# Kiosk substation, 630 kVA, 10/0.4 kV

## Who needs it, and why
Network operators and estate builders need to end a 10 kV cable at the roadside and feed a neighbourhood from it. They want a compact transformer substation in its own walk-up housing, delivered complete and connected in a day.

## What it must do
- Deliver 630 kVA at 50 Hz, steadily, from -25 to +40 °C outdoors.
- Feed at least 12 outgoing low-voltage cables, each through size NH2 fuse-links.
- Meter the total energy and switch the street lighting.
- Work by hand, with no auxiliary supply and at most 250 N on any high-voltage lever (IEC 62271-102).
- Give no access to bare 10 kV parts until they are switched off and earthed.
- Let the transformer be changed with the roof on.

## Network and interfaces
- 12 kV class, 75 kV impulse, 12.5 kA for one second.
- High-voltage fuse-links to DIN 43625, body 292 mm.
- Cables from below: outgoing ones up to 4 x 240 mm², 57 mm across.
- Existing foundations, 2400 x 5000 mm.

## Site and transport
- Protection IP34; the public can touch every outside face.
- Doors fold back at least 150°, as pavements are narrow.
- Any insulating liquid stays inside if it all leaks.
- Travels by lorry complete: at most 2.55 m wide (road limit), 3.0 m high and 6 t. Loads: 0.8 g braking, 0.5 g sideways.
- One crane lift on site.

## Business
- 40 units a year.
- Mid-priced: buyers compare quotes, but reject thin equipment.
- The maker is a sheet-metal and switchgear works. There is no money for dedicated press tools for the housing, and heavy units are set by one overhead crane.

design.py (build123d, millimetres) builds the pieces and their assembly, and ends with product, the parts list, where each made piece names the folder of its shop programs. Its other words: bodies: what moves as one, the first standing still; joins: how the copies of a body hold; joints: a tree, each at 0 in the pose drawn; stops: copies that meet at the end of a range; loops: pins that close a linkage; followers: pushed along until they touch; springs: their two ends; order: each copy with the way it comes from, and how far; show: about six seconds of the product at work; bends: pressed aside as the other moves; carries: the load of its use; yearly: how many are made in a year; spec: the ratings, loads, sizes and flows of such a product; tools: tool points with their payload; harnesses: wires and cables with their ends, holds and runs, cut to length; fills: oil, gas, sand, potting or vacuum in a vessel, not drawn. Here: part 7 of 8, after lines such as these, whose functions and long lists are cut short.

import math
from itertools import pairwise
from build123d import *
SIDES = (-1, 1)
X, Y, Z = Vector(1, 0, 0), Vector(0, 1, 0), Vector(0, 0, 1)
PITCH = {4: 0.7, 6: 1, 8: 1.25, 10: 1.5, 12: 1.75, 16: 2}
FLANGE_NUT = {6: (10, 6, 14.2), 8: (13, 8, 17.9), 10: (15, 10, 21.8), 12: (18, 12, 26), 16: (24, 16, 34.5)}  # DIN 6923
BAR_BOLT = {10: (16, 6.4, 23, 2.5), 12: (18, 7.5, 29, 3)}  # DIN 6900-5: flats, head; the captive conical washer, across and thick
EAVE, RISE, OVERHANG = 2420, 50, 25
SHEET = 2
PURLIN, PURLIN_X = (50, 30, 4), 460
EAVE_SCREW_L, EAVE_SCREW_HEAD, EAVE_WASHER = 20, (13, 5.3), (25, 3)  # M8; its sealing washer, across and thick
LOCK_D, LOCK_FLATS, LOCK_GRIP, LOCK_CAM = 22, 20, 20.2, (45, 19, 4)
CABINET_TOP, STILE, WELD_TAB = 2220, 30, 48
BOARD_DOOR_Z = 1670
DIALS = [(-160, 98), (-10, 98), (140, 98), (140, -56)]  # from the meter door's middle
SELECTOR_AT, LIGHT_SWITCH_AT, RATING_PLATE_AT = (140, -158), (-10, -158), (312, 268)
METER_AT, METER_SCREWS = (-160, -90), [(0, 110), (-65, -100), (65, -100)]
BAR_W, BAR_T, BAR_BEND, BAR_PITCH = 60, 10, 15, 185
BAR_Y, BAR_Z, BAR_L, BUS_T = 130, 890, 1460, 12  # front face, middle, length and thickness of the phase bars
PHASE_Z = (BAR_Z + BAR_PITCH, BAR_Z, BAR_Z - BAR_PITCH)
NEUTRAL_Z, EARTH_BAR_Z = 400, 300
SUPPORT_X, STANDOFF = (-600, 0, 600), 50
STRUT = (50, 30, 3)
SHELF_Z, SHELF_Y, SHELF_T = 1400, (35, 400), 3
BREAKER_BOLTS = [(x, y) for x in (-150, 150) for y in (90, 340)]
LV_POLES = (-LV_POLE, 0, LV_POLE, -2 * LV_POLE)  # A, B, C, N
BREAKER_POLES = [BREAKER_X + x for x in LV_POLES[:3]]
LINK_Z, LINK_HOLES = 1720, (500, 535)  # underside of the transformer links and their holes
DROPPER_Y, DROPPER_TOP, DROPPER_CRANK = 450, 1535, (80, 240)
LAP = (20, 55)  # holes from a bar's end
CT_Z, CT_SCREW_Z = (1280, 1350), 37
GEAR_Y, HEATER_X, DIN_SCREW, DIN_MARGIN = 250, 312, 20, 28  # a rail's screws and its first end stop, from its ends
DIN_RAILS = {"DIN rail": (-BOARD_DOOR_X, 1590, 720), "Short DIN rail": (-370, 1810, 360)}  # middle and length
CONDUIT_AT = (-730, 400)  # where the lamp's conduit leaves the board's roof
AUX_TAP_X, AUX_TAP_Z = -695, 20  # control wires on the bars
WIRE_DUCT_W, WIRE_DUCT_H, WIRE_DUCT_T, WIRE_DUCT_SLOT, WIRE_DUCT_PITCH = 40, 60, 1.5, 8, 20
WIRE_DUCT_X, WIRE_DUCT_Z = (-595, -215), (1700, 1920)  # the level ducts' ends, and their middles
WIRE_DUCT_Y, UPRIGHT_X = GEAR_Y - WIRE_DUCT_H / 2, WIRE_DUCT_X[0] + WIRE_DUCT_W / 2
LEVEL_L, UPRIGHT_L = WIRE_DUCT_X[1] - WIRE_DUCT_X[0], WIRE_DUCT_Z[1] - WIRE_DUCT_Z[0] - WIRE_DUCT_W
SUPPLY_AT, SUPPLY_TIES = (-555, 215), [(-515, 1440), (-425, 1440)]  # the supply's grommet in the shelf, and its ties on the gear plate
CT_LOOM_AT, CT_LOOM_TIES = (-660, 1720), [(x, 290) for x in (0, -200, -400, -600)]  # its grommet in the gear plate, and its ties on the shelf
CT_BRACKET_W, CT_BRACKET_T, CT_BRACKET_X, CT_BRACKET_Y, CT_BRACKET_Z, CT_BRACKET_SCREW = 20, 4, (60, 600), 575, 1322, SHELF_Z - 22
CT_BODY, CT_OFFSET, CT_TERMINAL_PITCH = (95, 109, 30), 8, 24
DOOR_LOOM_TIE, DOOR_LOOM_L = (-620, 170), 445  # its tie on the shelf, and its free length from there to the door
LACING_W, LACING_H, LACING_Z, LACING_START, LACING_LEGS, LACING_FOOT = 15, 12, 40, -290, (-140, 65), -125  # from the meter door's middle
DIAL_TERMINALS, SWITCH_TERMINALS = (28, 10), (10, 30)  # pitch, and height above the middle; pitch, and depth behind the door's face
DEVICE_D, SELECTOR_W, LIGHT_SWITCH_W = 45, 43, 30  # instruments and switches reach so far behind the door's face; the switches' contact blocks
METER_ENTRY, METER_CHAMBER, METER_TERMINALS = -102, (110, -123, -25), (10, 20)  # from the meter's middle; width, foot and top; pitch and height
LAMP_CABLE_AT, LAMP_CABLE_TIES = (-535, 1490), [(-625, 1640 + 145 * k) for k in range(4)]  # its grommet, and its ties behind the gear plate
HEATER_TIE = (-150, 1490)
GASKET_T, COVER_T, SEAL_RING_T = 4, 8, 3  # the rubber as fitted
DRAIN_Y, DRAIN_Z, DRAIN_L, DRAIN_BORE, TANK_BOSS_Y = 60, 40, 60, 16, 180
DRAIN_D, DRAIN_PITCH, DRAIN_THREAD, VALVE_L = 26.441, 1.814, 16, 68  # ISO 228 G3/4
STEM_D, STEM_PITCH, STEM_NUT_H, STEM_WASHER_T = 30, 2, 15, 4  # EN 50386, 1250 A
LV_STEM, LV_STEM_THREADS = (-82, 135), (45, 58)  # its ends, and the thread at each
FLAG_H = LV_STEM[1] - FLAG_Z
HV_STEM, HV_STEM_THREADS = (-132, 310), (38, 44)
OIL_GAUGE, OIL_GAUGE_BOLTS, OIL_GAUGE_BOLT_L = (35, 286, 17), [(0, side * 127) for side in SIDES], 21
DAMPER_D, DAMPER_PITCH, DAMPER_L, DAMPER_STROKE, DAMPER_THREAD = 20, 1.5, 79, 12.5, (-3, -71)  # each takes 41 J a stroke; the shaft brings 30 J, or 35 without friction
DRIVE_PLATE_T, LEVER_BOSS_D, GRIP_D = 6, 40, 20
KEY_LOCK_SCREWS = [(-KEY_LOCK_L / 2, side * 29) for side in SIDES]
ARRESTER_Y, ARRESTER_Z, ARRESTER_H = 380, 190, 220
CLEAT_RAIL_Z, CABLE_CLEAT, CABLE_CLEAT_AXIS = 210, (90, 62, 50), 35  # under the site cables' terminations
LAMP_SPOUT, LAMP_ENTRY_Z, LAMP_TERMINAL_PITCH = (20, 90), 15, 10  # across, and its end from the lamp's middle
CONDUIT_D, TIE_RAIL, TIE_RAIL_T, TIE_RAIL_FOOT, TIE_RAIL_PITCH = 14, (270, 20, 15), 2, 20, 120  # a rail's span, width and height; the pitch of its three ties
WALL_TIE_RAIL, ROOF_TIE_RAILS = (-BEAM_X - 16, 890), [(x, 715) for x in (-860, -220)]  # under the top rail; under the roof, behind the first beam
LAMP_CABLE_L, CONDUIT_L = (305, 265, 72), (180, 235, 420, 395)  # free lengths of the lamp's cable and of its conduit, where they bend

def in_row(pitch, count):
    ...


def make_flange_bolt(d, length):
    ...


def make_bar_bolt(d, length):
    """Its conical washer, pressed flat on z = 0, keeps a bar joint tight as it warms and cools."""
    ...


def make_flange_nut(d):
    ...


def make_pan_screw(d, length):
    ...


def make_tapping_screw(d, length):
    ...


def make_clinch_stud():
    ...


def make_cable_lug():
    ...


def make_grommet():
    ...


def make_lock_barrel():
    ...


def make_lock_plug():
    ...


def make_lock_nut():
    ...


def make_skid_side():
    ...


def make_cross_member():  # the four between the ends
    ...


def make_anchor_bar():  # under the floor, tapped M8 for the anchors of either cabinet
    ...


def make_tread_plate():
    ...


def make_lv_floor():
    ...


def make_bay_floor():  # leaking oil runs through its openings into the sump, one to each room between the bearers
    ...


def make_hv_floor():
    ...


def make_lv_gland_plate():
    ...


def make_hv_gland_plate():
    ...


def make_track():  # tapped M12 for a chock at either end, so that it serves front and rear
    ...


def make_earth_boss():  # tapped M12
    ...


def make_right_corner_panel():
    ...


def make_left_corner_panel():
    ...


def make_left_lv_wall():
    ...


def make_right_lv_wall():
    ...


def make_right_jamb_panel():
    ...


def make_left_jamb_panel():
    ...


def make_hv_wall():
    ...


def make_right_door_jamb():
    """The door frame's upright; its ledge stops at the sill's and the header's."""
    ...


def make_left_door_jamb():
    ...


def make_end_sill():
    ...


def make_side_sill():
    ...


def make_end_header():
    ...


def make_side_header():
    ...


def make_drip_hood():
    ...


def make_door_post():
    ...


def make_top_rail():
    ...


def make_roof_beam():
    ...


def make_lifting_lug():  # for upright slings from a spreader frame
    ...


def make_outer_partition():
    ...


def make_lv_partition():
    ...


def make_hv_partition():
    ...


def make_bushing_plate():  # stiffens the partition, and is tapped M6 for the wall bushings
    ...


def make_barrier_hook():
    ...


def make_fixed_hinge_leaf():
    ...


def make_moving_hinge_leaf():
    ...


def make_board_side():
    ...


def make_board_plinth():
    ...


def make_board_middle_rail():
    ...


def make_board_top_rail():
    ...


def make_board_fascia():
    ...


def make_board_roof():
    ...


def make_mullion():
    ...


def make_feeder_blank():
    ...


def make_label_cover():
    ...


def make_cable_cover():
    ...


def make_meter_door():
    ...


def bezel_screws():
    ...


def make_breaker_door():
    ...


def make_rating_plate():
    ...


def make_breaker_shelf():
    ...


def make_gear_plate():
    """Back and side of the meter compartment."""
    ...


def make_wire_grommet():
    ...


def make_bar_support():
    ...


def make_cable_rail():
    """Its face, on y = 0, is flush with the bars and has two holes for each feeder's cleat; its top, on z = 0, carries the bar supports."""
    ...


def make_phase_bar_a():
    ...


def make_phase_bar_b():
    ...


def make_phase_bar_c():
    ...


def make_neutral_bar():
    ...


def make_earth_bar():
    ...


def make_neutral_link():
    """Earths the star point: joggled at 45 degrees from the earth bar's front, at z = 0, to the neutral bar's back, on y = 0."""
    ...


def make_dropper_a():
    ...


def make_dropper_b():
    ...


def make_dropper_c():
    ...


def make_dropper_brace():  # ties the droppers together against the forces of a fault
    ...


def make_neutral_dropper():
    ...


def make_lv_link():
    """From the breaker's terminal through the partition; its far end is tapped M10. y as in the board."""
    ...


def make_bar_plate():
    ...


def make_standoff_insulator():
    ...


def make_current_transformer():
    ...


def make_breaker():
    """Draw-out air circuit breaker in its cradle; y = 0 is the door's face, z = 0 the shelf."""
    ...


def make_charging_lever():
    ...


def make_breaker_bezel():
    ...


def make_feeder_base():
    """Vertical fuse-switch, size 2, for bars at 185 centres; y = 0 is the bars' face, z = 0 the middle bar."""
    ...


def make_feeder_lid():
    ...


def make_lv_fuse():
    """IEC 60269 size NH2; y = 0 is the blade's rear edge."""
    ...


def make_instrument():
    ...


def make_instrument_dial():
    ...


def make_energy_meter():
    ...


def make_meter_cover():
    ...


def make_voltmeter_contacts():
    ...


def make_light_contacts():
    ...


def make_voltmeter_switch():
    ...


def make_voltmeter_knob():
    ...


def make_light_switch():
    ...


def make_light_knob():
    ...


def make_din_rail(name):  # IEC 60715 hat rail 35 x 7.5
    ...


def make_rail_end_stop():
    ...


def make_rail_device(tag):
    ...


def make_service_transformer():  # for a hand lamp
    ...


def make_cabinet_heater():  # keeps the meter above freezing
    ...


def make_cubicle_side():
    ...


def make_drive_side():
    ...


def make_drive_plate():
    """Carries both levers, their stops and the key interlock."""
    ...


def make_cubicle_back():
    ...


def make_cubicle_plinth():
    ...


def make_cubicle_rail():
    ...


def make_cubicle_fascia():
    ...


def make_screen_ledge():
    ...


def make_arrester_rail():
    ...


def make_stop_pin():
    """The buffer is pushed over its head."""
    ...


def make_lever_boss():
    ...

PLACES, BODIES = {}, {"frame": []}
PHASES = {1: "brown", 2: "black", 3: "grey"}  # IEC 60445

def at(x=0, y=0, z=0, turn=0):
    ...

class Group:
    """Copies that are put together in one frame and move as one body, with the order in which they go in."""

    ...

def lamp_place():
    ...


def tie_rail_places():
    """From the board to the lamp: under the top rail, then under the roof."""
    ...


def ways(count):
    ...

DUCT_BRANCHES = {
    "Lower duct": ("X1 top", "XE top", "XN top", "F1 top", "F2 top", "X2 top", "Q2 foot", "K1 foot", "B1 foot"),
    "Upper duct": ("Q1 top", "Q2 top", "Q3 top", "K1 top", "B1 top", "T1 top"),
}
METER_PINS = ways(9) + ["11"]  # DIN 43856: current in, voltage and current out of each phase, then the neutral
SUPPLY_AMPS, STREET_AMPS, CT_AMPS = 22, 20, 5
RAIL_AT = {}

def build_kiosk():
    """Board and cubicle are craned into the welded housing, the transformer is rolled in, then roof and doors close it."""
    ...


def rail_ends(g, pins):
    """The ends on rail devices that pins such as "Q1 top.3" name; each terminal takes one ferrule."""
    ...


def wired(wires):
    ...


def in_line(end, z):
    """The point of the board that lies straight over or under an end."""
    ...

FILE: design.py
def duct_window(end):
    """The duct's finger that stands nearest to a device."""
    return UPRIGHT_X + WIRE_DUCT_PITCH * round((RAIL_AT[end.split()[0]][0] - UPRIGHT_X) / WIRE_DUCT_PITCH)

def wire_supply(g):
    """From the bars, up the left bar support. No fuse protects it, so it is short, heat-proof, sleeved and tied clear of all edges (IEC 61439-1, 8.6.4)."""
    front, back = BAR_Y + BUS_T, BAR_Y + BUS_T + STANDOFF
    bars = {"PE": (back, EARTH_BAR_Z), "N": (front, NEUTRAL_Z)} | {f"L{k}": (front, PHASE_Z[k - 1]) for k in (3, 2, 1)}
    wires = [[f"L{k}", f"L{k} bar.1", f"F1 foot.{2 * k - 1}", f"10 mm2 {colour} silicone", SUPPLY_AMPS] for k, colour in PHASES.items()]
    wires += [["N", "N bar.1", "XN foot.5", "10 mm2 blue silicone", SUPPLY_AMPS], ["PE", "PE bar.1", "XE foot.4", "10 mm2 green-yellow silicone"]]
    ends, holds, runs = rail_ends(g, wired(wires)), {}, []
    x, y = SUPPORT_X[0] + STRUT[0] / 2 + 10, back + STRUT[1] / 2
    for net, (face, z) in bars.items():
        seat, tie = (AUX_TAP_X, face, z + AUX_TAP_Z), "N tie" if net == "PE" else f"{net} tie"
        ends[f"{net} bar"] = g.ring(*g.fasten("Screw M6x12", [seat], Y, 40), seat, Y, Z)
        holds[tie] = g.hold((x, y, z + 120), Z, tie="Bar support-1")
        runs.append(g.dressed(f"{net} bar", (AUX_TAP_X, face + 4, z + 55), (AUX_TAP_X + 45, back - 14, z + 55), (x + 5, back - 14, z + 55), (x, y, z + 90), tie, cover="sleeve"))
    z, trunk = SUPPLY_TIES[0][1], list(holds)
    holds |= {f"plate {k}": g.hold((u, GEAR_Y - 10, v), X, tie="Gear plate-1") for k, (u, v) in enumerate(SUPPLY_TIES, 1)}
    runs += [g.dressed(*trunk, (*SUPPLY_AT, SHELF_Z - 60), (*SUPPLY_AT, z), "plate 1", cover="sleeve"), g.dressed("plate 1", "plate 2")]
    for tie, end in (("plate 1", "XE foot"), ("plate 1", "XN foot"), ("plate 2", "F1 foot")):
        under = in_line(ends[end], z + 70)
        runs.append(g.dressed(tie, (under[0], GEAR_Y - 10, z), under, end))
    g.harness("supply", ends, runs, holds=holds, wires=wires)


def wire_gear_plate(g):
    """From device to device in the ducts, whose lids then go on."""
    wires = []
    for k, colour in PHASES.items():
        wires += [
            [f"L{k} fused", f"F1 top.{2 * k}", f"Q2 foot.{2 * k}", f"10 mm2 {colour}", SUPPLY_AMPS],
            [f"L{k} street", f"Q2 top.{2 * k - 1}", f"K1 top.{2 * k - 1}", f"6 mm2 {colour}", STREET_AMPS],
            [f"L{k} lit", f"K1 foot.{2 * k}", f"X2 top.L{k}", f"6 mm2 {colour}", STREET_AMPS],
            [f"U{k}", f"Q1 top.{2 * k - 1}", f"X1 top.U{k}", f"1.5 mm2 {colour}", 0.1],
        ]
    wires += [
        ["L service", "Q3 top.1", "X1 top.La", "1.5 mm2 red", 0.6],
        ["L service", "X1 top.Lb", "B1 top.L", "1.5 mm2 red", 0.1],
        ["L service", "X1 top.Lc", "T1 top.L", "1.5 mm2 red", 0.2],
        ["L service", "X1 top.Ld", "E1 foot.L", "1.5 mm2 red silicone", 0.2],
        ["dusk", "B1 top.14", "K1 top.A1", "1.5 mm2 red", 0.1],
        ["sensor 1", "B1 foot.S1", "X2 top.S1", "1.5 mm2 white", 0.01],
        ["sensor 2", "B1 foot.S2", "X2 top.S2", "1.5 mm2 white", 0.01],
        ["N", "XN top.1", "X1 top.UN", "1.5 mm2 blue", 0.1],
        ["N", "XN top.2", "X1 top.N", "1.5 mm2 blue", 0.1],
        ["N", "XN top.3", "B1 top.N", "1.5 mm2 blue", 0.1],
        ["N", "XN top.4", "T1 top.N", "1.5 mm2 blue", 0.2],
        ["N", "XN top.5", "K1 foot.A2", "1.5 mm2 blue", 0.1],
        ["N", "XN top.6", "E1 foot.N", "1.5 mm2 blue silicone", 0.2],
        ["N", "XN top.7", "X2 top.N", "6 mm2 blue", STREET_AMPS],
        ["N", "XN top.8", "F2 top.N", "10 mm2 blue"],
        ["PE", "XE top.1", "XT top.PE", "2.5 mm2 green-yellow"],
        ["PE", "XE top.2", "X1 top.PE", "1.5 mm2 green-yellow"],
        ["PE", "XE top.3", "X2 top.PE", "6 mm2 green-yellow"],
        ["PE", "XE top.4", "F2 top.PE", "10 mm2 green-yellow"],
    ]
    ends, (low, high) = rail_ends(g, wired(wires)), WIRE_DUCT_Z
    lower, (*upper, last) = DUCT_BRANCHES.values()
    holds, runs = {"upright": g.hold((UPRIGHT_X, WIRE_DUCT_Y, low), X)}, []

    def trunk(name, branches, z):
        """Its forks, one at each window."""
        forks = {x: f"{name} {k}" for k, x in enumerate(sorted(set(map(duct_window, branches))), 1)}
        holds.update({fork: g.hold((x, WIRE_DUCT_Y, z), X) for x, fork in forks.items()})
        runs.extend(g.dressed(forks[duct_window(end)], end) for end in branches)
        return list(forks.values())

    lower, upper = trunk("lower", lower, low), trunk("upper", upper, high)
    x, z = WIRE_DUCT_X[1] + 25, HEATER_TIE[1]
    holds["heater tie"] = g.hold((HEATER_TIE[0], GEAR_Y - 4, z), X, tie="Gear plate-1")
    runs += [
        g.dressed("XT top", in_line(ends["XT top"], low), "upright"),
        g.dressed("upright", *lower) | {"in": "Lower duct-1"},
        g.dressed("upright", (UPRIGHT_X, WIRE_DUCT_Y, high), upper[0]) | {"in": "Upright duct-1"},
        g.dressed(*upper) | {"in": "Upper duct-1"},
        g.dressed(upper[-1], (duct_window(last), WIRE_DUCT_Y, high), last),
        g.dressed(lower[-1], (x, WIRE_DUCT_Y, low), (x, GEAR_Y - 4, z), "heater tie", in_line(ends["E1 foot"], z), "E1 foot"),
    ]
    g.harness("gear plate", ends, runs, holds=holds, wires=wires)
    for duct in (*DUCT_BRANCHES, "Upright duct"):
        g.put("Level lid" if duct in DUCT_BRANCHES else "Upright lid", g.frame.inverse() * PLACES[duct][0], travel=300, snap=[f"{duct}-1"])


def wire_lamp(g):
    """The cable hangs coiled on the board until the roof is on; then its conduit is tied to the rails and pushed into the lamp."""
    cores = [["L lamp", "Sb", "L", "brown", 0.1], ["N", "N", "N", "blue", 0.1], ["PE", "PE", "PE", "green-yellow"]]
    kiosk, lamp = Group("kiosk"), Group("lamp", lamp_place())
    ends = rail_ends(g, [f"X1 foot.{core[1]}" for core in cores])
    ends["lamp"] = lamp.terminals("Lamp-1", "ferrule", (0, 0, LAMP_ENTRY_Z), -Y, X * LAMP_TERMINAL_PITCH, ["L", "PE", "N"], after="@roof")
    holds = {
        "gland": g.hold((*CONDUIT_AT, CABINET_TOP + 10), Z, by="Conduit gland-1"),
        "spout": lamp.hold((0, CONDUIT_D - LAMP_SPOUT[1], LAMP_ENTRY_Z), Y, by="Lamp-1", after="@roof"),
    }

    def tied(name, ties):
        """Straight from tie to tie."""
        via = []
        for k, tie in enumerate(ties, 1):
            holds[f"{name} {k}"] = tie
            via += [round(math.dist(ties[0]["at"], ties[1]["at"])), f"{name} {k}"]
        return via[1:]

    plate = tied("plate", [g.hold((x, GEAR_Y + SHEET + 4, z), Z, tie="Gear plate-1") for x, z in LAMP_CABLE_TIES])
    seats = [(x, 0, TIE_RAIL[2] + CONDUIT_D / 2) for x in in_row(TIE_RAIL_PITCH, 3)]
    wall, eave, ridge = (
        tied(name, [kiosk.within(place).hold(seat, X, tie=f"Tie rail-{k}", after="@roof") for seat in seats])
        for k, (name, place) in enumerate(zip(("wall", "eave", "ridge"), tie_rail_places()), 1)
    )
    (x, z), (foot, top, tail), (rise, corner, purlin, beam) = LAMP_CABLE_AT, LAMP_CABLE_L, CONDUIT_L
    under_purlin = (-PURLIN_X, ROOF_TIE_RAILS[0][1], EAVE - CONDUIT_D)
    runs = [
        g.run("X1 foot", foot, (x, GEAR_Y, z), (x - 20, GEAR_Y + 40, z + 10), *plate, top, "gland"),
        kiosk.run("gland", rise, *wall, corner, *eave, purlin, under_purlin, *ridge, beam, "spout", cover="conduit 10"),
        g.run("spout", tail, "lamp"),
    ]
    g.harness("lamp", ends, runs, holds=holds, cables=[{"kind": "3x1.5 cable", "from": "X1 foot", "to": "lamp", "cores": cores}])


def wire_current_transformers(g):
    """Out and back from each to the test block: the lower set serves the ammeters, the upper the meter."""
    (bracket,) = g.put("CT bracket", at(sum(CT_BRACKET_X) / 2, SHELF_Y[1], CT_BRACKET_Z), Y, 300)
    g.fasten("Screw M6x12", [(x, SHELF_Y[1] + CT_BRACKET_T, CT_BRACKET_SCREW) for x in CT_BRACKET_X], Y, 300)
    face, z = DROPPER_Y + BAR_T / 2 + 0.25 + CT_OFFSET + CT_BODY[1] / 2, CT_BRACKET_Z + 8
    ends, holds, runs, wires = {}, {}, [], []
    for (k, colour), x in zip(PHASES.items(), BREAKER_POLES):
        holds[f"L{k} tie"] = g.hold((x - 35, CT_BRACKET_Y, z), X, tie=bracket)
        for level, (foot, out) in enumerate(zip(CT_Z, (Z, -Z))):
            n, point = k + 3 * level, Vector(x, face, foot + CT_BODY[2] / 2)
            ends[f"CT{n}"] = g.terminals(f"Current transformer-{2 * k - 1 + level}", "ring M5", point, out, X * CT_TERMINAL_PITCH, ["S1", "S2"], row=g.way(Y))
            runs.append(g.dressed(f"CT{n}", point + out * 28 + Y * 3, (x, CT_BRACKET_Y, z), f"L{k} tie"))
            wires += [[f"I{n} out", f"CT{n}.S1", f"XT top.{2 * n - 1}", f"2.5 mm2 {colour}", CT_AMPS], [f"I{n} back", f"CT{n}.S2", f"XT top.{2 * n}", "2.5 mm2 white", CT_AMPS]]
    trunk, ends = list(holds)[::-1], ends | rail_ends(g, wired(wires))
    arm, y, top, (x, level) = CT_BRACKET_X[0], CT_LOOM_TIES[0][1], SHELF_Z + 8, CT_LOOM_AT
    holds["arm tie"] = g.hold((arm, CT_BRACKET_Y - 55, z), Y, tie=bracket)
    shelf = {f"shelf {k}": g.hold((*point, top), X, tie="Breaker shelf-1") for k, point in enumerate(CT_LOOM_TIES, 1)}
    first, *_, last = shelf
    runs += [
        g.dressed(*trunk, (arm, CT_BRACKET_Y, z), "arm tie", cover="ties"),
        g.dressed("arm tie", (arm, CT_BRACKET_Y - 85, z), (arm, SHELF_Y[1] + 15, top + 8), (arm, y, top), first, cover="spiral"),
        g.dressed(*shelf, (x, y, top), (x, y, level), in_line(ends["XT top"], level), "XT top", cover="ties"),
    ]
    g.harness("current transformers", ends, runs, holds=holds | shelf, wires=wires)


def wire_meter_door(g, door):
    """The loom rises beside the hinge in a wrapped loop, and is tied along the lacing frame."""
    wires = []
    for k, colour in PHASES.items():
        for n, out, back in ((k, f"ammeter {k}.1", f"ammeter {k}.2"), (k + 3, f"meter.{3 * k - 2}", f"meter.{3 * k}")):
            wires += [[f"I{n} out", f"XT foot.{2 * n - 1}", out, f"2.5 mm2 flex {colour}", CT_AMPS], [f"I{n} back", f"XT foot.{2 * n}", back, "2.5 mm2 flex white", CT_AMPS]]
    for net, pin, clamp, tap, colour in [(f"U{k}", f"U{k}", f"L{k}", 3 * k - 1, colour) for k, colour in PHASES.items()] + [("N", "UN", "N", 11, "blue")]:
        wires += [[net, end, f"selector.{clamp}", f"1.5 mm2 flex {colour}", 0.1] for end in (f"X1 foot.{pin}", f"meter.{tap}")]  # its clamps are made for two wires
    wires += [["L service", "X1 foot.Ld", "light switch.13", "1.5 mm2 flex red", 0.1], ["L lamp", "X1 foot.Sa", "light switch.14", "1.5 mm2 flex red", 0.1]]

    def dial(k):
        (u, v), (pitch, rise) = DIALS[k - 1], DIAL_TERMINALS
        return door.terminals(f"Instrument-{k}", "ring M4", (u, DEVICE_D, v + rise), -Z, X * pitch, ways(2), row=door.way(Y))

    def contacts(name, place, w, out, names):
        pitch, depth = SWITCH_TERMINALS
        return door.terminals(f"{name} contacts-1", "ferrule", Vector(place[0], depth, place[1]) + out * (w / 2), out, Y.cross(out) * pitch, names)

    (u, v), (pitch, height) = METER_AT, METER_TERMINALS
    ends = rail_ends(g, wired(wires)) | {f"ammeter {k}": dial(k) for k in PHASES} | {
        "meter": door.terminals("Energy meter-1", "ferrule", (u, -height, v + METER_CHAMBER[2]), -Z, X * pitch, METER_PINS),
        "selector": contacts("Voltmeter", SELECTOR_AT, SELECTOR_W, -X, ["L1", "L2", "L3", "N"]),
        "light switch": contacts("Light", LIGHT_SWITCH_AT, LIGHT_SWITCH_W, X, ["13", "14"]),
    }
    y, (left, right), entry = 2 * SHEET + LACING_H + 9, LACING_LEGS, v + METER_ENTRY
    holds = {
        "fork": g.hold((DOOR_LOOM_TIE[0], WIRE_DUCT_Y, SHELF_Z + 50), Z),
        "shelf": g.hold((*DOOR_LOOM_TIE, SHELF_Z + 10), Y, tie="Breaker shelf-1"),
        **{name: door.hold((x, y, LACING_Z), X, tie="Lacing frame-1") for name, x in (("door", LACING_START + 25), ("tie 1", left - 35), ("tie 2", left + 60), ("tie 3", right - 35))},
        **{name: door.hold((x, y, LACING_Z), X) for name, x in (("left", left), ("middle", DIALS[1][0]), ("right", right))},
        **{name: door.hold((x, y - 2, LACING_FOOT + 20), Z, tie="Lacing frame-1") for name, x in (("left leg", left), ("right leg", right))},
    }
    runs = [
        *[g.dressed(end, in_line(ends[end], SHELF_Z + 100), "fork") for end in ("XT foot", "X1 foot")],
        g.dressed("fork", (DOOR_LOOM_TIE[0], WIRE_DUCT_Y, SHELF_Z + 10), "shelf"),
        g.run("shelf", DOOR_LOOM_L, (DOOR_LOOM_TIE[0] - 20, 60, SHELF_Z + 60), (-700, y + 15, BOARD_DOOR_Z - 40), "door", cover="spiral"),
        door.dressed("door", "tie 1", "left", "tie 2", "middle", "tie 3", "right", (DIALS[2][0], DEVICE_D + 3, LACING_Z), "ammeter 3"),
        door.dressed("left", (DIALS[0][0], DEVICE_D + 3, LACING_Z + 10), "ammeter 1"),
        door.dressed("middle", (DIALS[1][0], DEVICE_D + 3, LACING_Z + 10), "ammeter 2"),
        door.dressed("left", "left leg", (u, y, entry), (u, -height, entry), "meter"),
        door.dressed("right", "right leg", (right, SWITCH_TERMINALS[1], SELECTOR_AT[1]), "selector"),
        door.dressed("right leg", (right, SWITCH_TERMINALS[1], LIGHT_SWITCH_AT[1]), "light switch"),
    ]
    g.harness("meter door", ends, runs, holds=holds, wires=wires)
    ends = {"selector": contacts("Voltmeter", SELECTOR_AT, SELECTOR_W, Z, ["V1", "V2"]), "voltmeter": dial(4)}
    wires = [[f"V{k}", f"selector.V{k}", f"voltmeter.{k}", "1.5 mm2 flex red", 0.01] for k in (1, 2)]
    g.harness("voltmeter", ends, [door.dressed("selector", (DIALS[3][0], DEVICE_D + 3, DIALS[3][1] - 40), "voltmeter")], wires=wires)


ORDER = build_kiosk()

GREY, BLUE, BOARD_GREY, TANK_GREY = "#c4c8c8 paint", "#163c82 paint", "#aeb4b1 paint", "#7d8a88 paint"


def made(material, finish, *names, **words):
    return {name: {"folder": name.lower().replace(" ", "_"), "material": material, "finish": finish, **words} for name in names}


def bought(name, what, material, finish, grams, *threads, **words):
    return {name: {"bought": what, "material": material, "finish": finish, "grams": grams, **({"threads": list(threads)} if threads else {}), **words}}


def thread(male, d, start, end, pitch=None):
    """From start to end, each a point or a height on the z axis."""
    ends = [list(p) if isinstance(p, tuple) else [0, 0, p] for p in (start, end)]
    return {"male": male, "d": d, "pitch": pitch or PITCH[d], "from": ends[0], "to": ends[1]}


def bolts_and_nuts():
    def sizes(kind):
        return sorted(tuple(map(int, name.removeprefix(kind).split("x"))) for name in PLACES if name.startswith(kind))

    def bolt(kind, what, d, length, washer=0):
        grams = round(d * d * (length + 3 * d) / 180)
        return bought(f"{kind}{d}x{length}", what, "steel, class 8.8", "zinc steel", grams, thread(True, d, 0, washer - length))

    pieces = {}
    for d, length in sizes("Bolt M"):
        pieces |= bolt("Bolt M", f"serrated hex flange bolt M{d} x {length}, class 8.8, zinc plated, DIN 6921", d, length)
    for d, length in sizes("Bar bolt M"):
        pieces |= bolt("Bar bolt M", f"hex bolt M{d} x {length} with captive conical washer, class 8.8, zinc plated, DIN 6900-5", d, length, BAR_BOLT[d][3])
    for d, (_, height, _) in FLANGE_NUT.items():
        what = f"serrated flange nut M{d}, class 8, zinc plated, DIN 6923"
        pieces |= bought(f"Nut M{d}", what, "steel, class 8", "zinc steel", round(d**3 / 77), thread(False, d, 0, height))
    return pieces


DOOR_HINGE = "weld-on lift-off hinge, drop profile 22 x 100"
SHORT_BOLT = "weld-on barrel bolt 90, bolt 10, with friction spring"
LONG_BOLT = "weld-on barrel bolt 90, long bolt 10, cut to length, with friction spring"
CAM_SWITCH = "voltmeter cam switch 16 A, 7 positions, plate 48 x 48, 22 mm fixing"
SELECTOR = "selector switch 22 mm, 2 positions, 230 V 6 A"
INSTRUMENT = "moving-iron instrument 72 x 72, snap-in, 1000/5 A or 500 V"
LOCK = "quarter-turn cam lock 22 x 20, stainless, cam 45 x 19 x 4, keyed to order"
ACCESS = "trapped-key door interlock for a pair of leaves, with feelers for staple and leaf, flat bolt 19 x 4, throw 23, on the bolt interlock's key, key free only with the door shut and locked"
KEY_INTERLOCK = "trapped-key bolt interlock, bolt 12, throw 35, key free with the bolt shot"
ACB = "draw-out air circuit breaker 3-pole 1000 A 400 V 50 kA"
FUSE_SWITCH = "vertical fuse-switch NH2 3-pole 400 A 690 V, 185 bar centres, with captive M12 bar bolts"
TAP = "off-circuit tap changer 12 kV 63 A, 5 positions"
METER = "energy meter 3-phase 400 V 5 A, for current transformers"
VALVE = "oil drain ball valve G3/4, female, flat lever"
DAMPER = "industrial shock absorber M20 x 1.5, stroke 12.5, 41 N m"
LAMP = "LED bulkhead lamp 230 V 12 W, IP54, with conduit entry"
GLAND = "push-in gland M20 x 1.5 for corrugated conduit of 10 bore, with lock nut"

PIECES = {
    **made("mild steel S235", GREY, "Skid side", "Cross member", "Tread plate", "LV floor", "Bay floor", "HV floor", "Track", "Door post", "Top rail"),
    **made("mild steel S235", GREY, "Roof beam", "Drain skid", "Lifting lug", "Purlin", "Roof rib", "Roof rim", "Roof cleat", "Lamp plate", "Barrier hook", "Earth boss", "Bushing plate"),
    **made("steel DC01", GREY, "Left corner panel", "Right corner panel", "Left LV wall", "Right LV wall", "Left jamb panel", "Right jamb panel", "HV wall"),
    **made("steel DC01", GREY, "Left door jamb", "Right door jamb", "End sill", "Side sill", "End header", "Side header", "Drip hood", "LV partition", "HV partition", "Outer partition"),
    **made("steel DC01", GREY, "Front roof sheet", "Second roof sheet", "Middle roof sheet", "Fourth roof sheet", "Rear roof sheet"),
    **made("aluminium 5052-H32", "aluminium", "LV gland plate", "HV gland plate"),
    **made("steel DC01", BLUE, "Left end leaf", "Right end leaf", "Left side leaf", "Right side leaf"),
    **made("steel DC01", BLUE, "End leaf rib", "Side leaf rib", "Lap strip", "Lock box", "Louvre frame", "Louvre slat", "Louvre screen"),
    **made("mild steel S235", BLUE, "Lock keeper", "Door handle"),
    **made("steel C45", "zinc steel", "Link pin", "Axle"),
    **made("mild steel S235", "red paint", "Barrier"),
    **made("rubber EPDM", "light grey rubber", "Lug collar"),
    **made("steel DC01", BOARD_GREY, "Board side", "Board plinth", "Board middle rail", "Board top rail", "Board fascia", "Board roof", "Mullion", "Feeder blank"),
    **made("steel DC01", BOARD_GREY, "Label cover", "Cable cover", "Meter door", "Breaker door", "Breaker shelf", "Gear plate"),
    **made("mild steel S235", BOARD_GREY, "Bar support", "Cable rail", "Arrester rail", "Screen ledge", "Drive plate", "Lever boss"),
    **made("aluminium 5052-H32", "dark grey paint", "Rating plate"),
    **made("copper ETP", "copper", "Phase bar A", "Phase bar B", "Phase bar C", "Neutral bar", "Earth bar", "Dropper A", "Dropper B", "Dropper C", "Neutral dropper", "Neutral link", "LV link"),
    **made("GPO-3 laminate", "#a8362a plastic", "Bar plate", "Fuse screen"),
    **made("mild steel S235", TANK_GREY, "Tank floor", "Tank skirt", "Drain skirt", "Tank rim", "Gasket stop", "Tank cover", "Tank lug", "Filler neck"),
    **made("mild steel S235", TANK_GREY, "Drain nipple", threads=[thread(True, DRAIN_D, DRAIN_L, DRAIN_L - DRAIN_THREAD, DRAIN_PITCH)]),
    **made("mild steel S235", TANK_GREY, "Bearer", "Wheel cheek", "Hanger", "Yoke clamp"),
    **made("mild steel S235", TANK_GREY, "Long fin wall", "Short fin wall"),
    **made("cast iron", "black paint", "Wheel"),
    **made("grain-oriented electrical steel", "dark grey steel", "Yoke", "Outer limb", "Middle limb"),
    **made("copper winding", "copper", "LV winding", "HV winding"),
    **made("insulation winding", "#b08a50 plastic", "Core tube", "Barrier tube", "Edge ring"),
    **made("laminated pressboard", "#b08a50 plastic", "End ring"),
    **made("pressboard", "#b08a50 plastic", "Clamp board", "LV cushion", "HV cushion"),
    **made("densified wood", "beech", "Coil block", "Core foot", "LV cleat", "HV cleat"),
    **made("copper ETP", "copper", "Start bar", "Finish bar", "Star bar", "Riser A", "Riser B", "Riser C", "Neutral riser", "Core strap"),
    **made("porcelain", "#5a2a1c plastic", "LV porcelain", "LV under ring", "HV porcelain"),
    **made("rubber NBR", "black rubber", "Tank gasket", "LV gasket", "LV stem seal", "HV gasket", "HV stem seal"),
    **made("copper ETP", "copper", "LV stem", threads=[thread(True, STEM_D, end, end - side * length, STEM_PITCH) for side, end, length in zip(SIDES, LV_STEM, LV_STEM_THREADS)]),
    **made("brass CW617N", "brass", "LV flag", threads=[thread(False, STEM_D, 0, FLAG_H, STEM_PITCH)]),
    **made("brass C360", "brass", "HV stem", threads=[thread(True, 12, end, end - side * length) for side, end, length in zip(SIDES, HV_STEM, HV_STEM_THREADS)]),
    **made("brass C360", "brass", "HV cap", "Post insert"),
    **made("steel DC01", BOARD_GREY, "Cubicle side", "Drive side", "Cubicle back", "Cubicle plinth", "Cubicle rail", "Cubicle fascia", "Cubicle roof", "Switch cover", "Fuse door"),
    **made("PC", "clear", "Window pane"),
    **made("mild steel S235", "zinc steel", "Drive cheek", "Spring cheek", "Switch beam", "Pole crank", "Earth arm", "Crank hub", "Drive crank", "Spring crank", "Main rod", "Earth rod", "Bushing claw"),
    **made("structural steel S355", "zinc steel", "Main shaft", "Earth shaft", "Anchor post", "Crank post", "Stop pin"),
    **made("mild steel S235", "red paint", "Hand lever", "Lever shaft", "Lever grip", "Door sector"),
    **made("spring steel", "blackened steel", "Toggle spring"),
    **made("stainless steel 304", "stainless steel", "Contact spring"),
    **made("cast epoxy", "#8f3322 plastic", "Post insulator", "Wall bushing"),
    **made("aluminium 1350", "aluminium", "Cable terminal", "Fuse bar", "Top bar", "HV link"),
    **made("copper ETP", "tin", "Bushing bar"),
    **made("copper ETP", "silver", "Pivot block", "Contact block", "Earth jaw", "Main blade", "Arcing blade"),
    **made("copper CuCr1Zr", "silver", "Earth blade"),
    **made("phosphor bronze", "silver", "Left arc leaf", "Right arc leaf", flexible=True),
    **made("phosphor bronze", "silver", "Fuse clip"),
    **made("acrylic", "#e8dfc0 plastic", "Left arc cheek", "Right arc cheek"),
    **made("G10 laminate", "#9fae6a plastic", "Pushrod"),
    **made("spring steel", "blackened steel", "Snap spring"),
    **made("rubber PU", "#c8962d plastic", "Lever buffer"),
    **made("GPO-3 laminate", "#a8362a plastic", "Dropper brace"),
    **made("mild steel S235", GREY, "Anchor bar"),
    **made("mild steel S235", GREY, "Track bearer", "Sump floor", "Oil kerb", "Wheel guide", "Sump cover"),
    **made("structural steel S355", GREY, "Chock"),
    **made("steel DC01", GREY, "Service hatch"),
    **made("copper ETP", "copper", "Earth strap"),
    **made("stainless steel 304", TANK_GREY, "Cover insert"),
    **made("rubber NBR", "black rubber", "Tap gasket", "Foot pad"),
    **made("mild steel S235", BOARD_GREY, "Cleat rail", "Plunger guide", "Door tongue"),
    **made("mild steel S235", "zinc steel", "Cheek sleeve", "Charging hub", "Charging crank", "Snap crank", "Stop crank", "Upper crank", "Upper rod", "Earth knife", "Braid arm"),
    **made("structural steel S355", "zinc steel", "Upper shaft", "Charging post", "Door plunger"),
    **made("phosphor bronze", "silver", "Upper jaw", flexible=True),
    **made("stainless steel 304", "stainless steel", "Earth spring", "Plunger spring"),
    **made("mild steel S235", "zinc steel", "Interlock bar", "Damper block", "Rest pin", "Screen wing"),
    **made("structural steel S355", "zinc steel", "Kick lever", "Kick post"),
    **made("mild steel S235", "red paint", "Position flag", "Lock staple"),
    **made("GPO-3 laminate", "#a8362a plastic", "Rear screen"),
    **made("mild steel S235", TANK_GREY, "Conservator shell", "Conservator end", "Gauge end", "Oil pipe"),
    **made("rubber EPDM", "black rubber", "Gland membrane"),
    **made("mild steel S235", "zinc steel", "Interlock guide", "Interlock pin"),
    **made("mild steel S235", BOARD_GREY, "Switch rail", "Drive rib"),
    **made("mild steel S235", GREY, "Tie rail"),
    **made("steel DC01", BOARD_GREY, "Lacing frame"),
    **made("mild steel S235", BOARD_GREY, "CT bracket", "Street light pipe"),
    **made("densified wood", "beech", "Lead bar"),
    **bolts_and_nuts(),
    "Screw M4x10": {"bought": "ISO7045 M4x10"},
    "Screw M6x12": {"bought": "ISO7045 M6x12"},
    "Rail screw": {"bought": "TAPPING 4.2x9.5"},
    "Cover screw": {"bought": "TAPPING 6.3x13"},
    "Plate screw": {"bought": "TAPPING 6.3x19"},
    "Clinch stud": {"bought": "STUD M6x16"},
    **bought("Frame knuckle", DOOR_HINGE, "mild steel S235", GREY, 200),
    **bought("Leaf knuckle", DOOR_HINGE, "mild steel S235", BLUE, 150),
    **bought("End seal", "self-adhesive sponge strip 16 x 7, 6.9 m", "EPDM foam", "light grey rubber", 130),
    **bought("Side seal", "self-adhesive sponge strip 16 x 7, 7.7 m", "EPDM foam", "light grey rubber", 150),
    "E-clip 8": {"bought": "DIN6799 8"},
    "E-clip 12": {"bought": "DIN6799 12"},
    "Stem washer": {"bought": "ISO7089 M30", "material": "brass", "finish": "brass"},
    "Stem nut": {"bought": "ISO4035 M30x2", "material": "brass", "finish": "brass"},
    **bought("Brass nut", "hexagon flange nut M12, brass, DIN 6923", "brass", "brass", 24, thread(False, 12, 0, FLANGE_NUT[12][1])),
    **bought("Lead lug", "tubular cable lug 16 mm2, M12", "copper, tinned", "tin", 14),
    **bought("Drain plug", "screw plug DIN908 G3/4, steel, hexagon socket 12", "steel", "zinc steel", 80, thread(True, DRAIN_D, 0, -DRAIN_THREAD, DRAIN_PITCH)),
    **bought("Clamp bolt", "hex bolt M16 x 240, class 8.8, plain, DIN 931", "steel, class 8.8", "blackened steel", 400, thread(True, 16, -183, -240)),
    "Tie rod": {"bought": "ROD M16x630"},
    **bought("Stud M10x45", "weld stud M10 x 45, ISO 13918 PD, steel 4.8", "mild steel S235", "bare steel", 24, thread(True, 10, 8, 45)),
    **bought("Shoulder screw", "shoulder screw 10 x 40, M8, ISO 7379, 12.9", "alloy steel 12.9", "blackened steel", 39, thread(True, 8, -2.8, -13)),
    **bought("Braid lug", "tubular cable lug 95 mm2, M10", "copper, tinned", "tin", 85),
    **bought("Spring pin", "slotted spring pin ISO 8752 8 x 50, heavy duty, 42.76 kN", "spring steel", "blackened steel", 12),
    **bought("Pole dowel", "slotted spring pin ISO 8752 5 x 24, A2", "stainless steel 304", "stainless steel", 2),
    **bought("Plunger pin", "slotted spring pin ISO 8752 4 x 16, A2", "stainless steel 304", "stainless steel", 1),
    **bought("Cable cleat", "single-core cable cleat 26 to 38, with two screws M8", "PA6-GF30 V0 with steel screws", "black plastic", 300, *[thread(True, 8, *[(side * CABLE_CLEAT[0] / 3, 0, z) for z in (0, -8)]) for side in SIDES]),
    **bought("LV connector", "laminated copper expansion connector 60 x 10, 470 long, 1250 A, press-welded ends", "copper, tinned", "copper", 2500),
    **bought("Shock absorber", DAMPER, "steel", "blackened steel", 133, thread(True, DAMPER_D, *DAMPER_THREAD, DAMPER_PITCH)),
    **bought("Absorber rod", DAMPER, "hardened steel", "chrome", 16.4),
    "Absorber nut": {"bought": "ISO4035 M20x1.5"},
    **bought("Eave screw", "hexagon sealing screw M8 x 20, 8.8, with captive bonded EPDM washer 25", "steel", "zinc steel", 18, thread(True, 8, 0, EAVE_WASHER[1] - EAVE_SCREW_L)),
    **bought("Access lock", ACCESS, "brass", "nickel", 900),
    **bought("Access bolt", ACCESS, "stainless steel 304", "stainless steel", 19),
    **bought("Shaft bush", "flanged sintered bush 25 x 32 x 20, flange 39 x 3.5", "sintered bronze SINT-A50, oil-soaked", "bronze, brass-coloured", 50),
    **bought("Cable lug", "tubular cable lug 95 mm2, M12", "copper, tinned", "tin", 85),
    **bought("Grommet", "stepped cable grommet for a 50 hole, IP54", "rubber EPDM", "black rubber", 18),
    **bought("Wire grommet", "rubber grommet for a 20 mm hole, 2 mm panel", "rubber EPDM", "black rubber", 2),
    **bought("Loom grommet", "rubber grommet for a 30 mm hole, 2 mm panel", "rubber EPDM", "black rubber", 3),
    **bought("Shelf grommet", "rubber grommet for a 30 mm hole, 3 mm panel", "rubber EPDM", "black rubber", 3),
    **bought("Floor grommet", "membrane grommet for a 30 mm hole, 4 mm panel, IP54", "rubber EPDM", "black rubber", 4),
    **bought("Pipe bush", "ribbed rubber end bush for pipe 33.7 x 2.6", "rubber EPDM", "black rubber", 3),
    **bought("Conduit gland", GLAND, "PA6", "black plastic", 8, thread(True, 20, 0, -10, 1.5)),
    **bought("Gland nut", GLAND, "PA6", "black plastic", 2, thread(False, 20, -SHEET, -SHEET - 6, 1.5)),
    **bought("Lock barrel", LOCK, "stainless steel 316", "stainless steel", 36, thread(True, LOCK_D, 0, -20, 1.5)),
    **bought("Lock plug", LOCK, "stainless steel 316", "blackened steel", 62),
    **bought("Lock nut", LOCK, "stainless steel 316", "stainless steel", 10, thread(False, LOCK_D, -SHEET, -SHEET - 5, 1.5)),
    **bought("Foot bolt case", SHORT_BOLT, "mild steel S235", BLUE, 180),
    **bought("Foot bolt", SHORT_BOLT, "mild steel S235", BLUE, 75),
    **bought("Head bolt case", LONG_BOLT, "mild steel S235", BLUE, 180),
    **bought("Head bolt", LONG_BOLT, "mild steel S235", BLUE, 335),
    **bought("Key interlock", KEY_INTERLOCK, "brass", "brass", 600, *[thread(True, 6, (*p, 0), (*p, -DRIVE_PLATE_T)) for p in KEY_LOCK_SCREWS]),
    **bought("Key bolt", KEY_INTERLOCK, "stainless steel 304", "stainless steel", 35),
    **bought("Fixed hinge leaf", "weld-on cabinet hinge 40 x 40", "mild steel S235", "black paint", 22),
    **bought("Moving hinge leaf", "weld-on cabinet hinge 40 x 40", "mild steel S235", "black paint", 20),
    **bought("Lower duct", f"slotted wiring duct 40 x 60, {LEVEL_L} long, with two expanding rivets", "PVC", "grey plastic", 85),
    **bought("Upper duct", f"slotted wiring duct 40 x 60, {LEVEL_L} long, with two expanding rivets", "PVC", "grey plastic", 85),
    **bought("Upright duct", f"slotted wiring duct 40 x 60, {UPRIGHT_L} long, with two expanding rivets", "PVC", "grey plastic", 45),
    **bought("Level lid", f"snap-on lid for wiring duct 40, {LEVEL_L} long", "PVC", "grey plastic", 32),
    **bought("Upright lid", f"snap-on lid for wiring duct 40, {UPRIGHT_L} long", "PVC", "grey plastic", 15),
    **bought("Lamp", LAMP, "PC", "white plastic", 230),
    **bought("Lamp diffuser", LAMP, "PC", "white plastic", 70),
    **bought("Standoff insulator", "busbar insulator 50 high M10", "BMC with brass inserts", "red plastic", 155, thread(False, 10, 50, 32.5), thread(False, 10, 0, 17.5)),
    **bought("Current transformer", "bar-mounted current transformer 1000/5 with screw clamp for a bar 60 x 10", "PC V0 with iron and copper", "black plastic", 555),
    **bought(
        "Breaker", ACB, "BMC with steel and copper", "#41464c plastic", 68000,
        *[thread(False, 10, (x, y, 0), (x, y, 22)) for x, y in BREAKER_BOLTS],
        *[thread(False, 10, *[(x, y, DROPPER_TOP - SHELF_Z - lap) for y in (DROPPER_Y, DROPPER_Y - 15)]) for x in LV_POLES[:3] for lap in LAP],
        *[thread(False, 10, *[(x, y, LINK_Z - SHELF_Z - z) for z in (0, 15)]) for x in LV_POLES[:3] for y in LINK_HOLES],
    ),
    **bought("Charging lever", ACB, "PA6-GF30 V0", "black plastic", 150),
    **bought("Breaker bezel", "door frame for an air circuit breaker, IP40", "PC V0", "#565c60 plastic", 500, *[thread(False, 4, (x, 0, z), (x, -9, z)) for x, z in bezel_screws()]),
    **bought("Feeder base", FUSE_SWITCH, "BMC with copper", "#b9bcbb plastic", 3760, *[thread(True, 12, (0, -15, z - BAR_Z), (0, BUS_T, z - BAR_Z)) for z in PHASE_Z]),
    **bought("Feeder lid", FUSE_SWITCH, "PA6-GF30 V0", "black plastic", 1200),
    **bought("LV fuse", "fuse link NH2 gG 250 A 500 V", "ceramic steatite with copper", "white plastic", 620),
    **bought("Instrument", INSTRUMENT, "PC V0 with boards", "black plastic", 110),
    **bought("Instrument dial", INSTRUMENT, "PC", "white plastic", 6),
    **bought("Energy meter", METER, "PC V0 with boards", "#6f797b plastic", 1300, *[thread(False, 4, (x, y, 0), (x, y, 10)) for x, y in METER_SCREWS]),
    **bought("Meter cover", METER, "PC V0", "#2c333c plastic", 120),
    **bought("Voltmeter switch", CAM_SWITCH, "PA6", "light grey plastic", 20, thread(True, 22, -SHEET, -16, 1.5)),
    **bought("Voltmeter contacts", CAM_SWITCH, "PA6", "black plastic", 90, thread(False, 22, -SHEET, -16, 1.5)),
    **bought("Voltmeter knob", CAM_SWITCH, "PA6", "black plastic", 8),
    **bought("Light switch", SELECTOR, "PA6", "light grey plastic", 15, thread(True, 22, -SHEET, -16, 1.5)),
    **bought("Light contacts", SELECTOR, "PA6", "black plastic", 30, thread(False, 22, -SHEET, -16, 1.5)),
    **bought("Light knob", SELECTOR, "PA6", "white plastic", 6),
    **bought("DIN rail", f"hat rail IEC 60715 35 x 7.5, {DIN_RAILS['DIN rail'][2]} long", "galvanised steel DX51D", "zinc steel", 220),
    **bought("Short DIN rail", f"hat rail IEC 60715 35 x 7.5, {DIN_RAILS['Short DIN rail'][2]} long", "galvanised steel DX51D", "zinc steel", 110),
    **bought("Rail end stop", "end clip for a 35 mm rail", "PA6", "grey plastic", 12),
    **bought("Control breaker", "circuit breaker 3-pole C6 400 V 25 kA, each pole with a screw clamp for wire and comb", "PA6-GF30 V0", "light grey plastic", 204),
    **bought("Lamp breaker", "circuit breaker 1-pole C6 230 V 25 kA, each pole with a screw clamp for wire and comb", "PA6-GF30 V0", "light grey plastic", 67),
    **bought("Street light breaker", "circuit breaker 3-pole C25 400 V 25 kA, each pole with a screw clamp for wire and comb", "PA6-GF30 V0", "light grey plastic", 204),
    **bought("Street light contactor", "contactor 3-pole 25 A, coil 230 V AC", "PA6-GF30 V0", "light grey plastic", 254),
    **bought("Photo relay", "twilight relay 230 V 16 A for a 35 mm rail", "PA6-GF30 V0", "light grey plastic", 120),
    **bought("Surge protector", "surge protector type 2 4-pole 40 kA, with integrated backup fuses, each pole with a screw clamp for wire and comb", "PA6-GF30 V0", "light grey plastic", 284),
    **bought("Service transformer", "safety transformer 230/36 V 40 VA with fuse and socket, for a 35 mm rail", "PC V0 with iron and copper", "light grey plastic", 900),
    **bought("Cabinet heater", "PTC cabinet heater 230 V 30 W, class II, with thermostat and thermal fuse, rail clip", "aluminium with PA6 V0", "black plastic", 250),
    **bought("Rail terminal", "rail terminal block 7-way 6 mm2 41 A: three phases, N, PE, two for the sensor", "PA6 V0", "grey plastic", 95),

    **bought("Neutral block", "neutral distribution block 2 x 8-way 10 mm2 63 A, for a 35 mm rail", "PA6 V0", "blue plastic", 140),
    **bought("Earth block", "earth terminal block 2 x 4-way 10 mm2, its foot bonded to the 35 mm rail", "PA6 V0", "#8fae3a plastic", 115),
    **bought("Service terminals", "rail terminal block 12-way 4 mm2 32 A, with plug-in bridges over ways 5 to 8 and 9 to 10", "PA6 V0", "grey plastic", 115),
    **bought("Fuse comb", "insulated comb busbar 3-phase 10 mm2 63 A, 6 pins, with end caps", "PVC with copper", "light grey plastic", 45),
    **bought("Breaker comb", "insulated comb busbar 3-phase 10 mm2 63 A, 7 pins, with end caps", "PVC with copper", "light grey plastic", 52),
    **bought("Test block", "current transformer test terminal block 12-way 6 mm2, with shorting links, earthing comb and earth terminal", "PA6 V0", "grey plastic", 260),
    **bought("Auxiliary fuses", "fuse holder 3-pole for a 35 mm rail, with links 10 x 38 gG 32 A 400 V 120 kA, each pole with a screw clamp for wire and comb", "PA6-GF30 V0", "light grey plastic", 190),
    **bought("Drain valve", VALVE, "brass", "nickel", 260, *[thread(False, DRAIN_D, (side * VALVE_L / 2, 0, 0), (side * VALVE_L / 4, 0, 0), DRAIN_PITCH) for side in SIDES]),
    **bought("Drain lever", VALVE, "steel", "red paint", 70),
    **bought("Tap changer", TAP, "phenolic laminate with brass", "#6b4226 plastic", 2600, thread(True, 45, -COVER_T, 22, 1.5)),
    **bought("Tap knob", TAP, "aluminium", "red paint", 110),
    **bought("Tap nut", TAP, "brass", "brass", 150, thread(False, 45, 0, 12, 1.5)),
    **bought("Relief valve", "transformer pressure relief valve 0.3 bar, M30 x 2, with seal", "brass", "brass", 600, thread(True, 30, 0, -18, 2)),
    **bought("Breather", "silica gel breather and filler cap, M30 x 2, with seal", "PC with brass", "#d98a2b plastic", 550, thread(True, 30, 0, -18, 2)),
    **bought("Oil gauge", "oil level gauge 254 mm centres, M12", "aluminium and clear pa6", "black", 238, *[thread(True, 12, (*p, 0), (*p, -OIL_GAUGE_BOLT_L)) for p in OIL_GAUGE_BOLTS]),
    **bought("Thermometer", "dial thermometer 80, 0 to 120 C, pocket M20 x 1.5, with seal", "stainless steel 304", "stainless steel", 320, thread(True, 20, 0, -12, 1.5)),
    **bought("HV fuse", "HV fuse link 12 kV 63 A, DIN 43625, e = 292", "porcelain with silvered copper caps", "#6a3322 plastic", 2300),
    **bought("Arrester", "metal-oxide surge arrester 12 kV 10 kA, M12 ends", "silicone with ZnO", "grey rubber", 1700, thread(False, 12, 0, 25), thread(False, 12, ARRESTER_H, ARRESTER_H - 25)),
}


def copies(name, piece):
    return [place * piece for place in PLACES[name]]


if __name__ == "__main__":
    assembly = Compound(children=[
        *copies("Skid side", make_skid_side()),  # Skid side
        *copies("Cross member", make_cross_member()),  # Cross member
        *copies("LV floor", make_lv_floor()),  # LV floor
        *copies("Bay floor", make_bay_floor()),  # Bay floor
        *copies("HV floor", make_hv_floor()),  # HV floor
        *copies("Anchor bar", make_anchor_bar()),  # Anchor bar
        *copies("Tread plate", make_tread_plate()),  # Tread plate
        *copies("Track", make_track()),  # Track
        *copies("Earth boss", make_earth_boss()),  # Earth boss
        *copies("Left corner panel", make_left_corner_panel()),  # Left corner panel
        *copies("Right corner panel", make_right_corner_panel()),  # Right corner panel
        *copies("Left LV wall", make_left_lv_wall()),  # Left LV wall
        *copies("Left jamb panel", make_left_jamb_panel()),  # Left jamb panel
        *copies("HV wall", make_hv_wall()),  # HV wall
        *copies("Right LV wall", make_right_lv_wall()),  # Right LV wall
        *copies("Right jamb panel", make_right_jamb_panel()),  # Right jamb panel
        *copies("Door post", make_door_post()),  # Door post
        *copies("Left door jamb", make_left_door_jamb()),  # Left door jamb
        *copies("Clinch stud", make_clinch_stud()),  # Clinch stud
        *copies("Right door jamb", make_right_door_jamb()),  # Right door jamb
        *copies("End header", make_end_header()),  # End header
        *copies("End sill", make_end_sill()),  # End sill
        *copies("Side header", make_side_header()),  # Side header
        *copies("Side sill", make_side_sill()),  # Side sill
        *copies("LV partition", make_lv_partition()),  # LV partition
        *copies("Outer partition", make_outer_partition()),  # Outer partition
        *copies("HV partition", make_hv_partition()),  # HV partition
        *copies("Bushing plate", make_bushing_plate()),  # Bushing plate
        *copies("Top rail", make_top_rail()),  # Top rail
        *copies("Lifting lug", make_lifting_lug()),  # Lifting lug
        *copies("Drip hood", make_drip_hood()),  # Drip hood
        *copies("Roof beam", make_roof_beam()),  # Roof beam
        *copies("Barrier hook", make_barrier_hook()),  # Barrier hook
        *copies("Bolt M12x25", make_flange_bolt(12, 25)),  # Bolt M12x25
        *copies("LV gland plate", make_lv_gland_plate()),  # LV gland plate
        *copies("Screw M6x12", make_pan_screw(6, 12)),  # Screw M6x12
        *copies("Grommet", make_grommet()),  # Grommet
        *copies("HV gland plate", make_hv_gland_plate()),  # HV gland plate
        *copies("Cable lug", make_cable_lug()),  # Cable lug
        *copies("Bar plate", make_bar_plate()),  # Bar plate
        *copies("Plate screw", make_tapping_screw(6.3, 19)),  # Plate screw
        *copies("Nut M8", make_flange_nut(8)),  # Nut M8
        *copies("Board side", make_board_side()),  # Board side
        *copies("Board plinth", make_board_plinth()),  # Board plinth
        *copies("Board middle rail", make_board_middle_rail()),  # Board middle rail
        *copies("Board top rail", make_board_top_rail()),  # Board top rail
        *copies("Board fascia", make_board_fascia()),  # Board fascia
        *copies("Mullion", make_mullion()),  # Mullion
        *copies("Feeder blank", make_feeder_blank()),  # Feeder blank
        *copies("Cable rail", make_cable_rail()),  # Cable rail
        *copies("Bar support", make_bar_support()),  # Bar support
        *copies("Breaker shelf", make_breaker_shelf()),  # Breaker shelf
        *copies("Gear plate", make_gear_plate()),  # Gear plate
        *copies("Board roof", make_board_roof()),  # Board roof
        *copies("Wire grommet", make_wire_grommet()),  # Wire grommet
        *copies("Standoff insulator", make_standoff_insulator()),  # Standoff insulator
        *copies("Bolt M10x16", make_flange_bolt(10, 16)),  # Bolt M10x16
        *copies("Bolt M10x20", make_flange_bolt(10, 20)),  # Bolt M10x20
        *copies("Phase bar A", make_phase_bar_a()),  # Phase bar A
        *copies("Phase bar B", make_phase_bar_b()),  # Phase bar B
        *copies("Phase bar C", make_phase_bar_c()),  # Phase bar C
        *copies("Neutral bar", make_neutral_bar()),  # Neutral bar
        *copies("Earth bar", make_earth_bar()),  # Earth bar
        *copies("Bolt M10x25", make_flange_bolt(10, 25)),  # Bolt M10x25
        *copies("Breaker", make_breaker()),  # Breaker
        *copies("Charging lever", make_charging_lever()),  # Charging lever
        *copies("Dropper A", make_dropper_a()),  # Dropper A
        *copies("Current transformer", make_current_transformer()),  # Current transformer
        *copies("Dropper B", make_dropper_b()),  # Dropper B
        *copies("Dropper C", make_dropper_c()),  # Dropper C
        *copies("Neutral dropper", make_neutral_dropper()),  # Neutral dropper
        *copies("Dropper brace", make_dropper_brace()),  # Dropper brace
        *copies("Bar bolt M10x25", make_bar_bolt(10, 25)),  # Bar bolt M10x25
        *copies("Nut M10", make_flange_nut(10)),  # Nut M10
        *copies("Neutral link", make_neutral_link()),  # Neutral link
        *copies("Bar bolt M12x25", make_bar_bolt(12, 25)),  # Bar bolt M12x25
        *copies("Bolt M12x16", make_flange_bolt(12, 16)),  # Bolt M12x16
        *copies("Feeder base", make_feeder_base()),  # Feeder base
        *copies("Bar bolt M12x30", make_bar_bolt(12, 30)),  # Bar bolt M12x30
        *copies("LV fuse", make_lv_fuse()),  # LV fuse
        *copies("Feeder lid", make_feeder_lid()),  # Feeder lid
        *copies("Label cover", make_label_cover()),  # Label cover
        *copies("Cover screw", make_tapping_screw(6.3, 13)),  # Cover screw
        *copies("DIN rail", make_din_rail("DIN rail")),  # DIN rail
        *copies("Rail end stop", make_rail_end_stop()),  # Rail end stop
        *copies("Control breaker", make_rail_device("Q1")),  # Control breaker
        *copies("Lamp breaker", make_rail_device("Q3")),  # Lamp breaker
        *copies("Street light breaker", make_rail_device("Q2")),  # Street light breaker
        *copies("Street light contactor", make_rail_device("K1")),  # Street light contactor
        *copies("Photo relay", make_rail_device("B1")),
        *copies("Surge protector", make_rail_device("F2")),  # Surge protector
        *copies("Service transformer", make_service_transformer()),  # Service transformer
        *copies("Rail terminal", make_rail_device("X2")),  # Rail terminal
        *copies("Cabinet heater", make_cabinet_heater()),  # Cabinet heater
        *copies("Rail screw", make_tapping_screw(4.2, 9.5)),  # Rail screw
        *copies("Meter door", make_meter_door()),  # Meter door
        *copies("Instrument", make_instrument()),  # Instrument
        *copies("Instrument dial", make_instrument_dial()),  # Instrument dial
        *copies("Energy meter", make_energy_meter()),  # Energy meter
        *copies("Meter cover", make_meter_cover()),  # Meter cover
        *copies("Screw M4x10", make_pan_screw(4, 10)),  # Screw M4x10
        *copies("Rating plate", make_rating_plate()),  # Rating plate
        *copies("Voltmeter switch", make_voltmeter_switch()),  # Voltmeter switch
        *copies("Voltmeter knob", make_voltmeter_knob()),  # Voltmeter knob
        *copies("Voltmeter contacts", make_voltmeter_contacts()),  # Voltmeter contacts
        *copies("Light switch", make_light_switch()),  # Light switch
        *copies("Light knob", make_light_knob()),  # Light knob
        *copies("Light contacts", make_light_contacts()),  # Light contacts
        *copies("Lock barrel", make_lock_barrel()),  # Lock barrel
        *copies("Lock nut", make_lock_nut()),  # Lock nut
        *copies("Lock plug", make_lock_plug()),  # Lock plug
        *copies("Nut M6", make_flange_nut(6)),  # Nut M6
        *copies("Fixed hinge leaf", make_fixed_hinge_leaf()),  # Fixed hinge leaf
        *copies("Moving hinge leaf", make_moving_hinge_leaf()),  # Moving hinge leaf
        *copies("Bolt M8x16", make_flange_bolt(8, 16)),  # Bolt M8x16
        *copies("LV link", make_lv_link()),  # LV link
        *copies("Cable cover", make_cable_cover()),  # Cable cover
        *copies("Breaker door", make_breaker_door()),  # Breaker door
        *copies("Breaker bezel", make_breaker_bezel()),  # Breaker bezel
        *copies("Drive side", make_drive_side()),  # Drive side
        *copies("Cubicle plinth", make_cubicle_plinth()),  # Cubicle plinth
        *copies("Cubicle side", make_cubicle_side()),  # Cubicle side
        *copies("Cubicle rail", make_cubicle_rail()),  # Cubicle rail
        *copies("Cubicle fascia", make_cubicle_fascia()),  # Cubicle fascia
        *copies("Cubicle back", make_cubicle_back()),  # Cubicle back
        *copies("Arrester rail", make_arrester_rail()),  # Arrester rail
        *copies("Screen ledge", make_screen_ledge()),  # Screen ledge
        *copies("Drive plate", make_drive_plate()),  # Drive plate
        *copies("Lever boss", make_lever_boss()),  # Lever boss
        *copies("Stop pin", make_stop_pin()),  # Stop pin
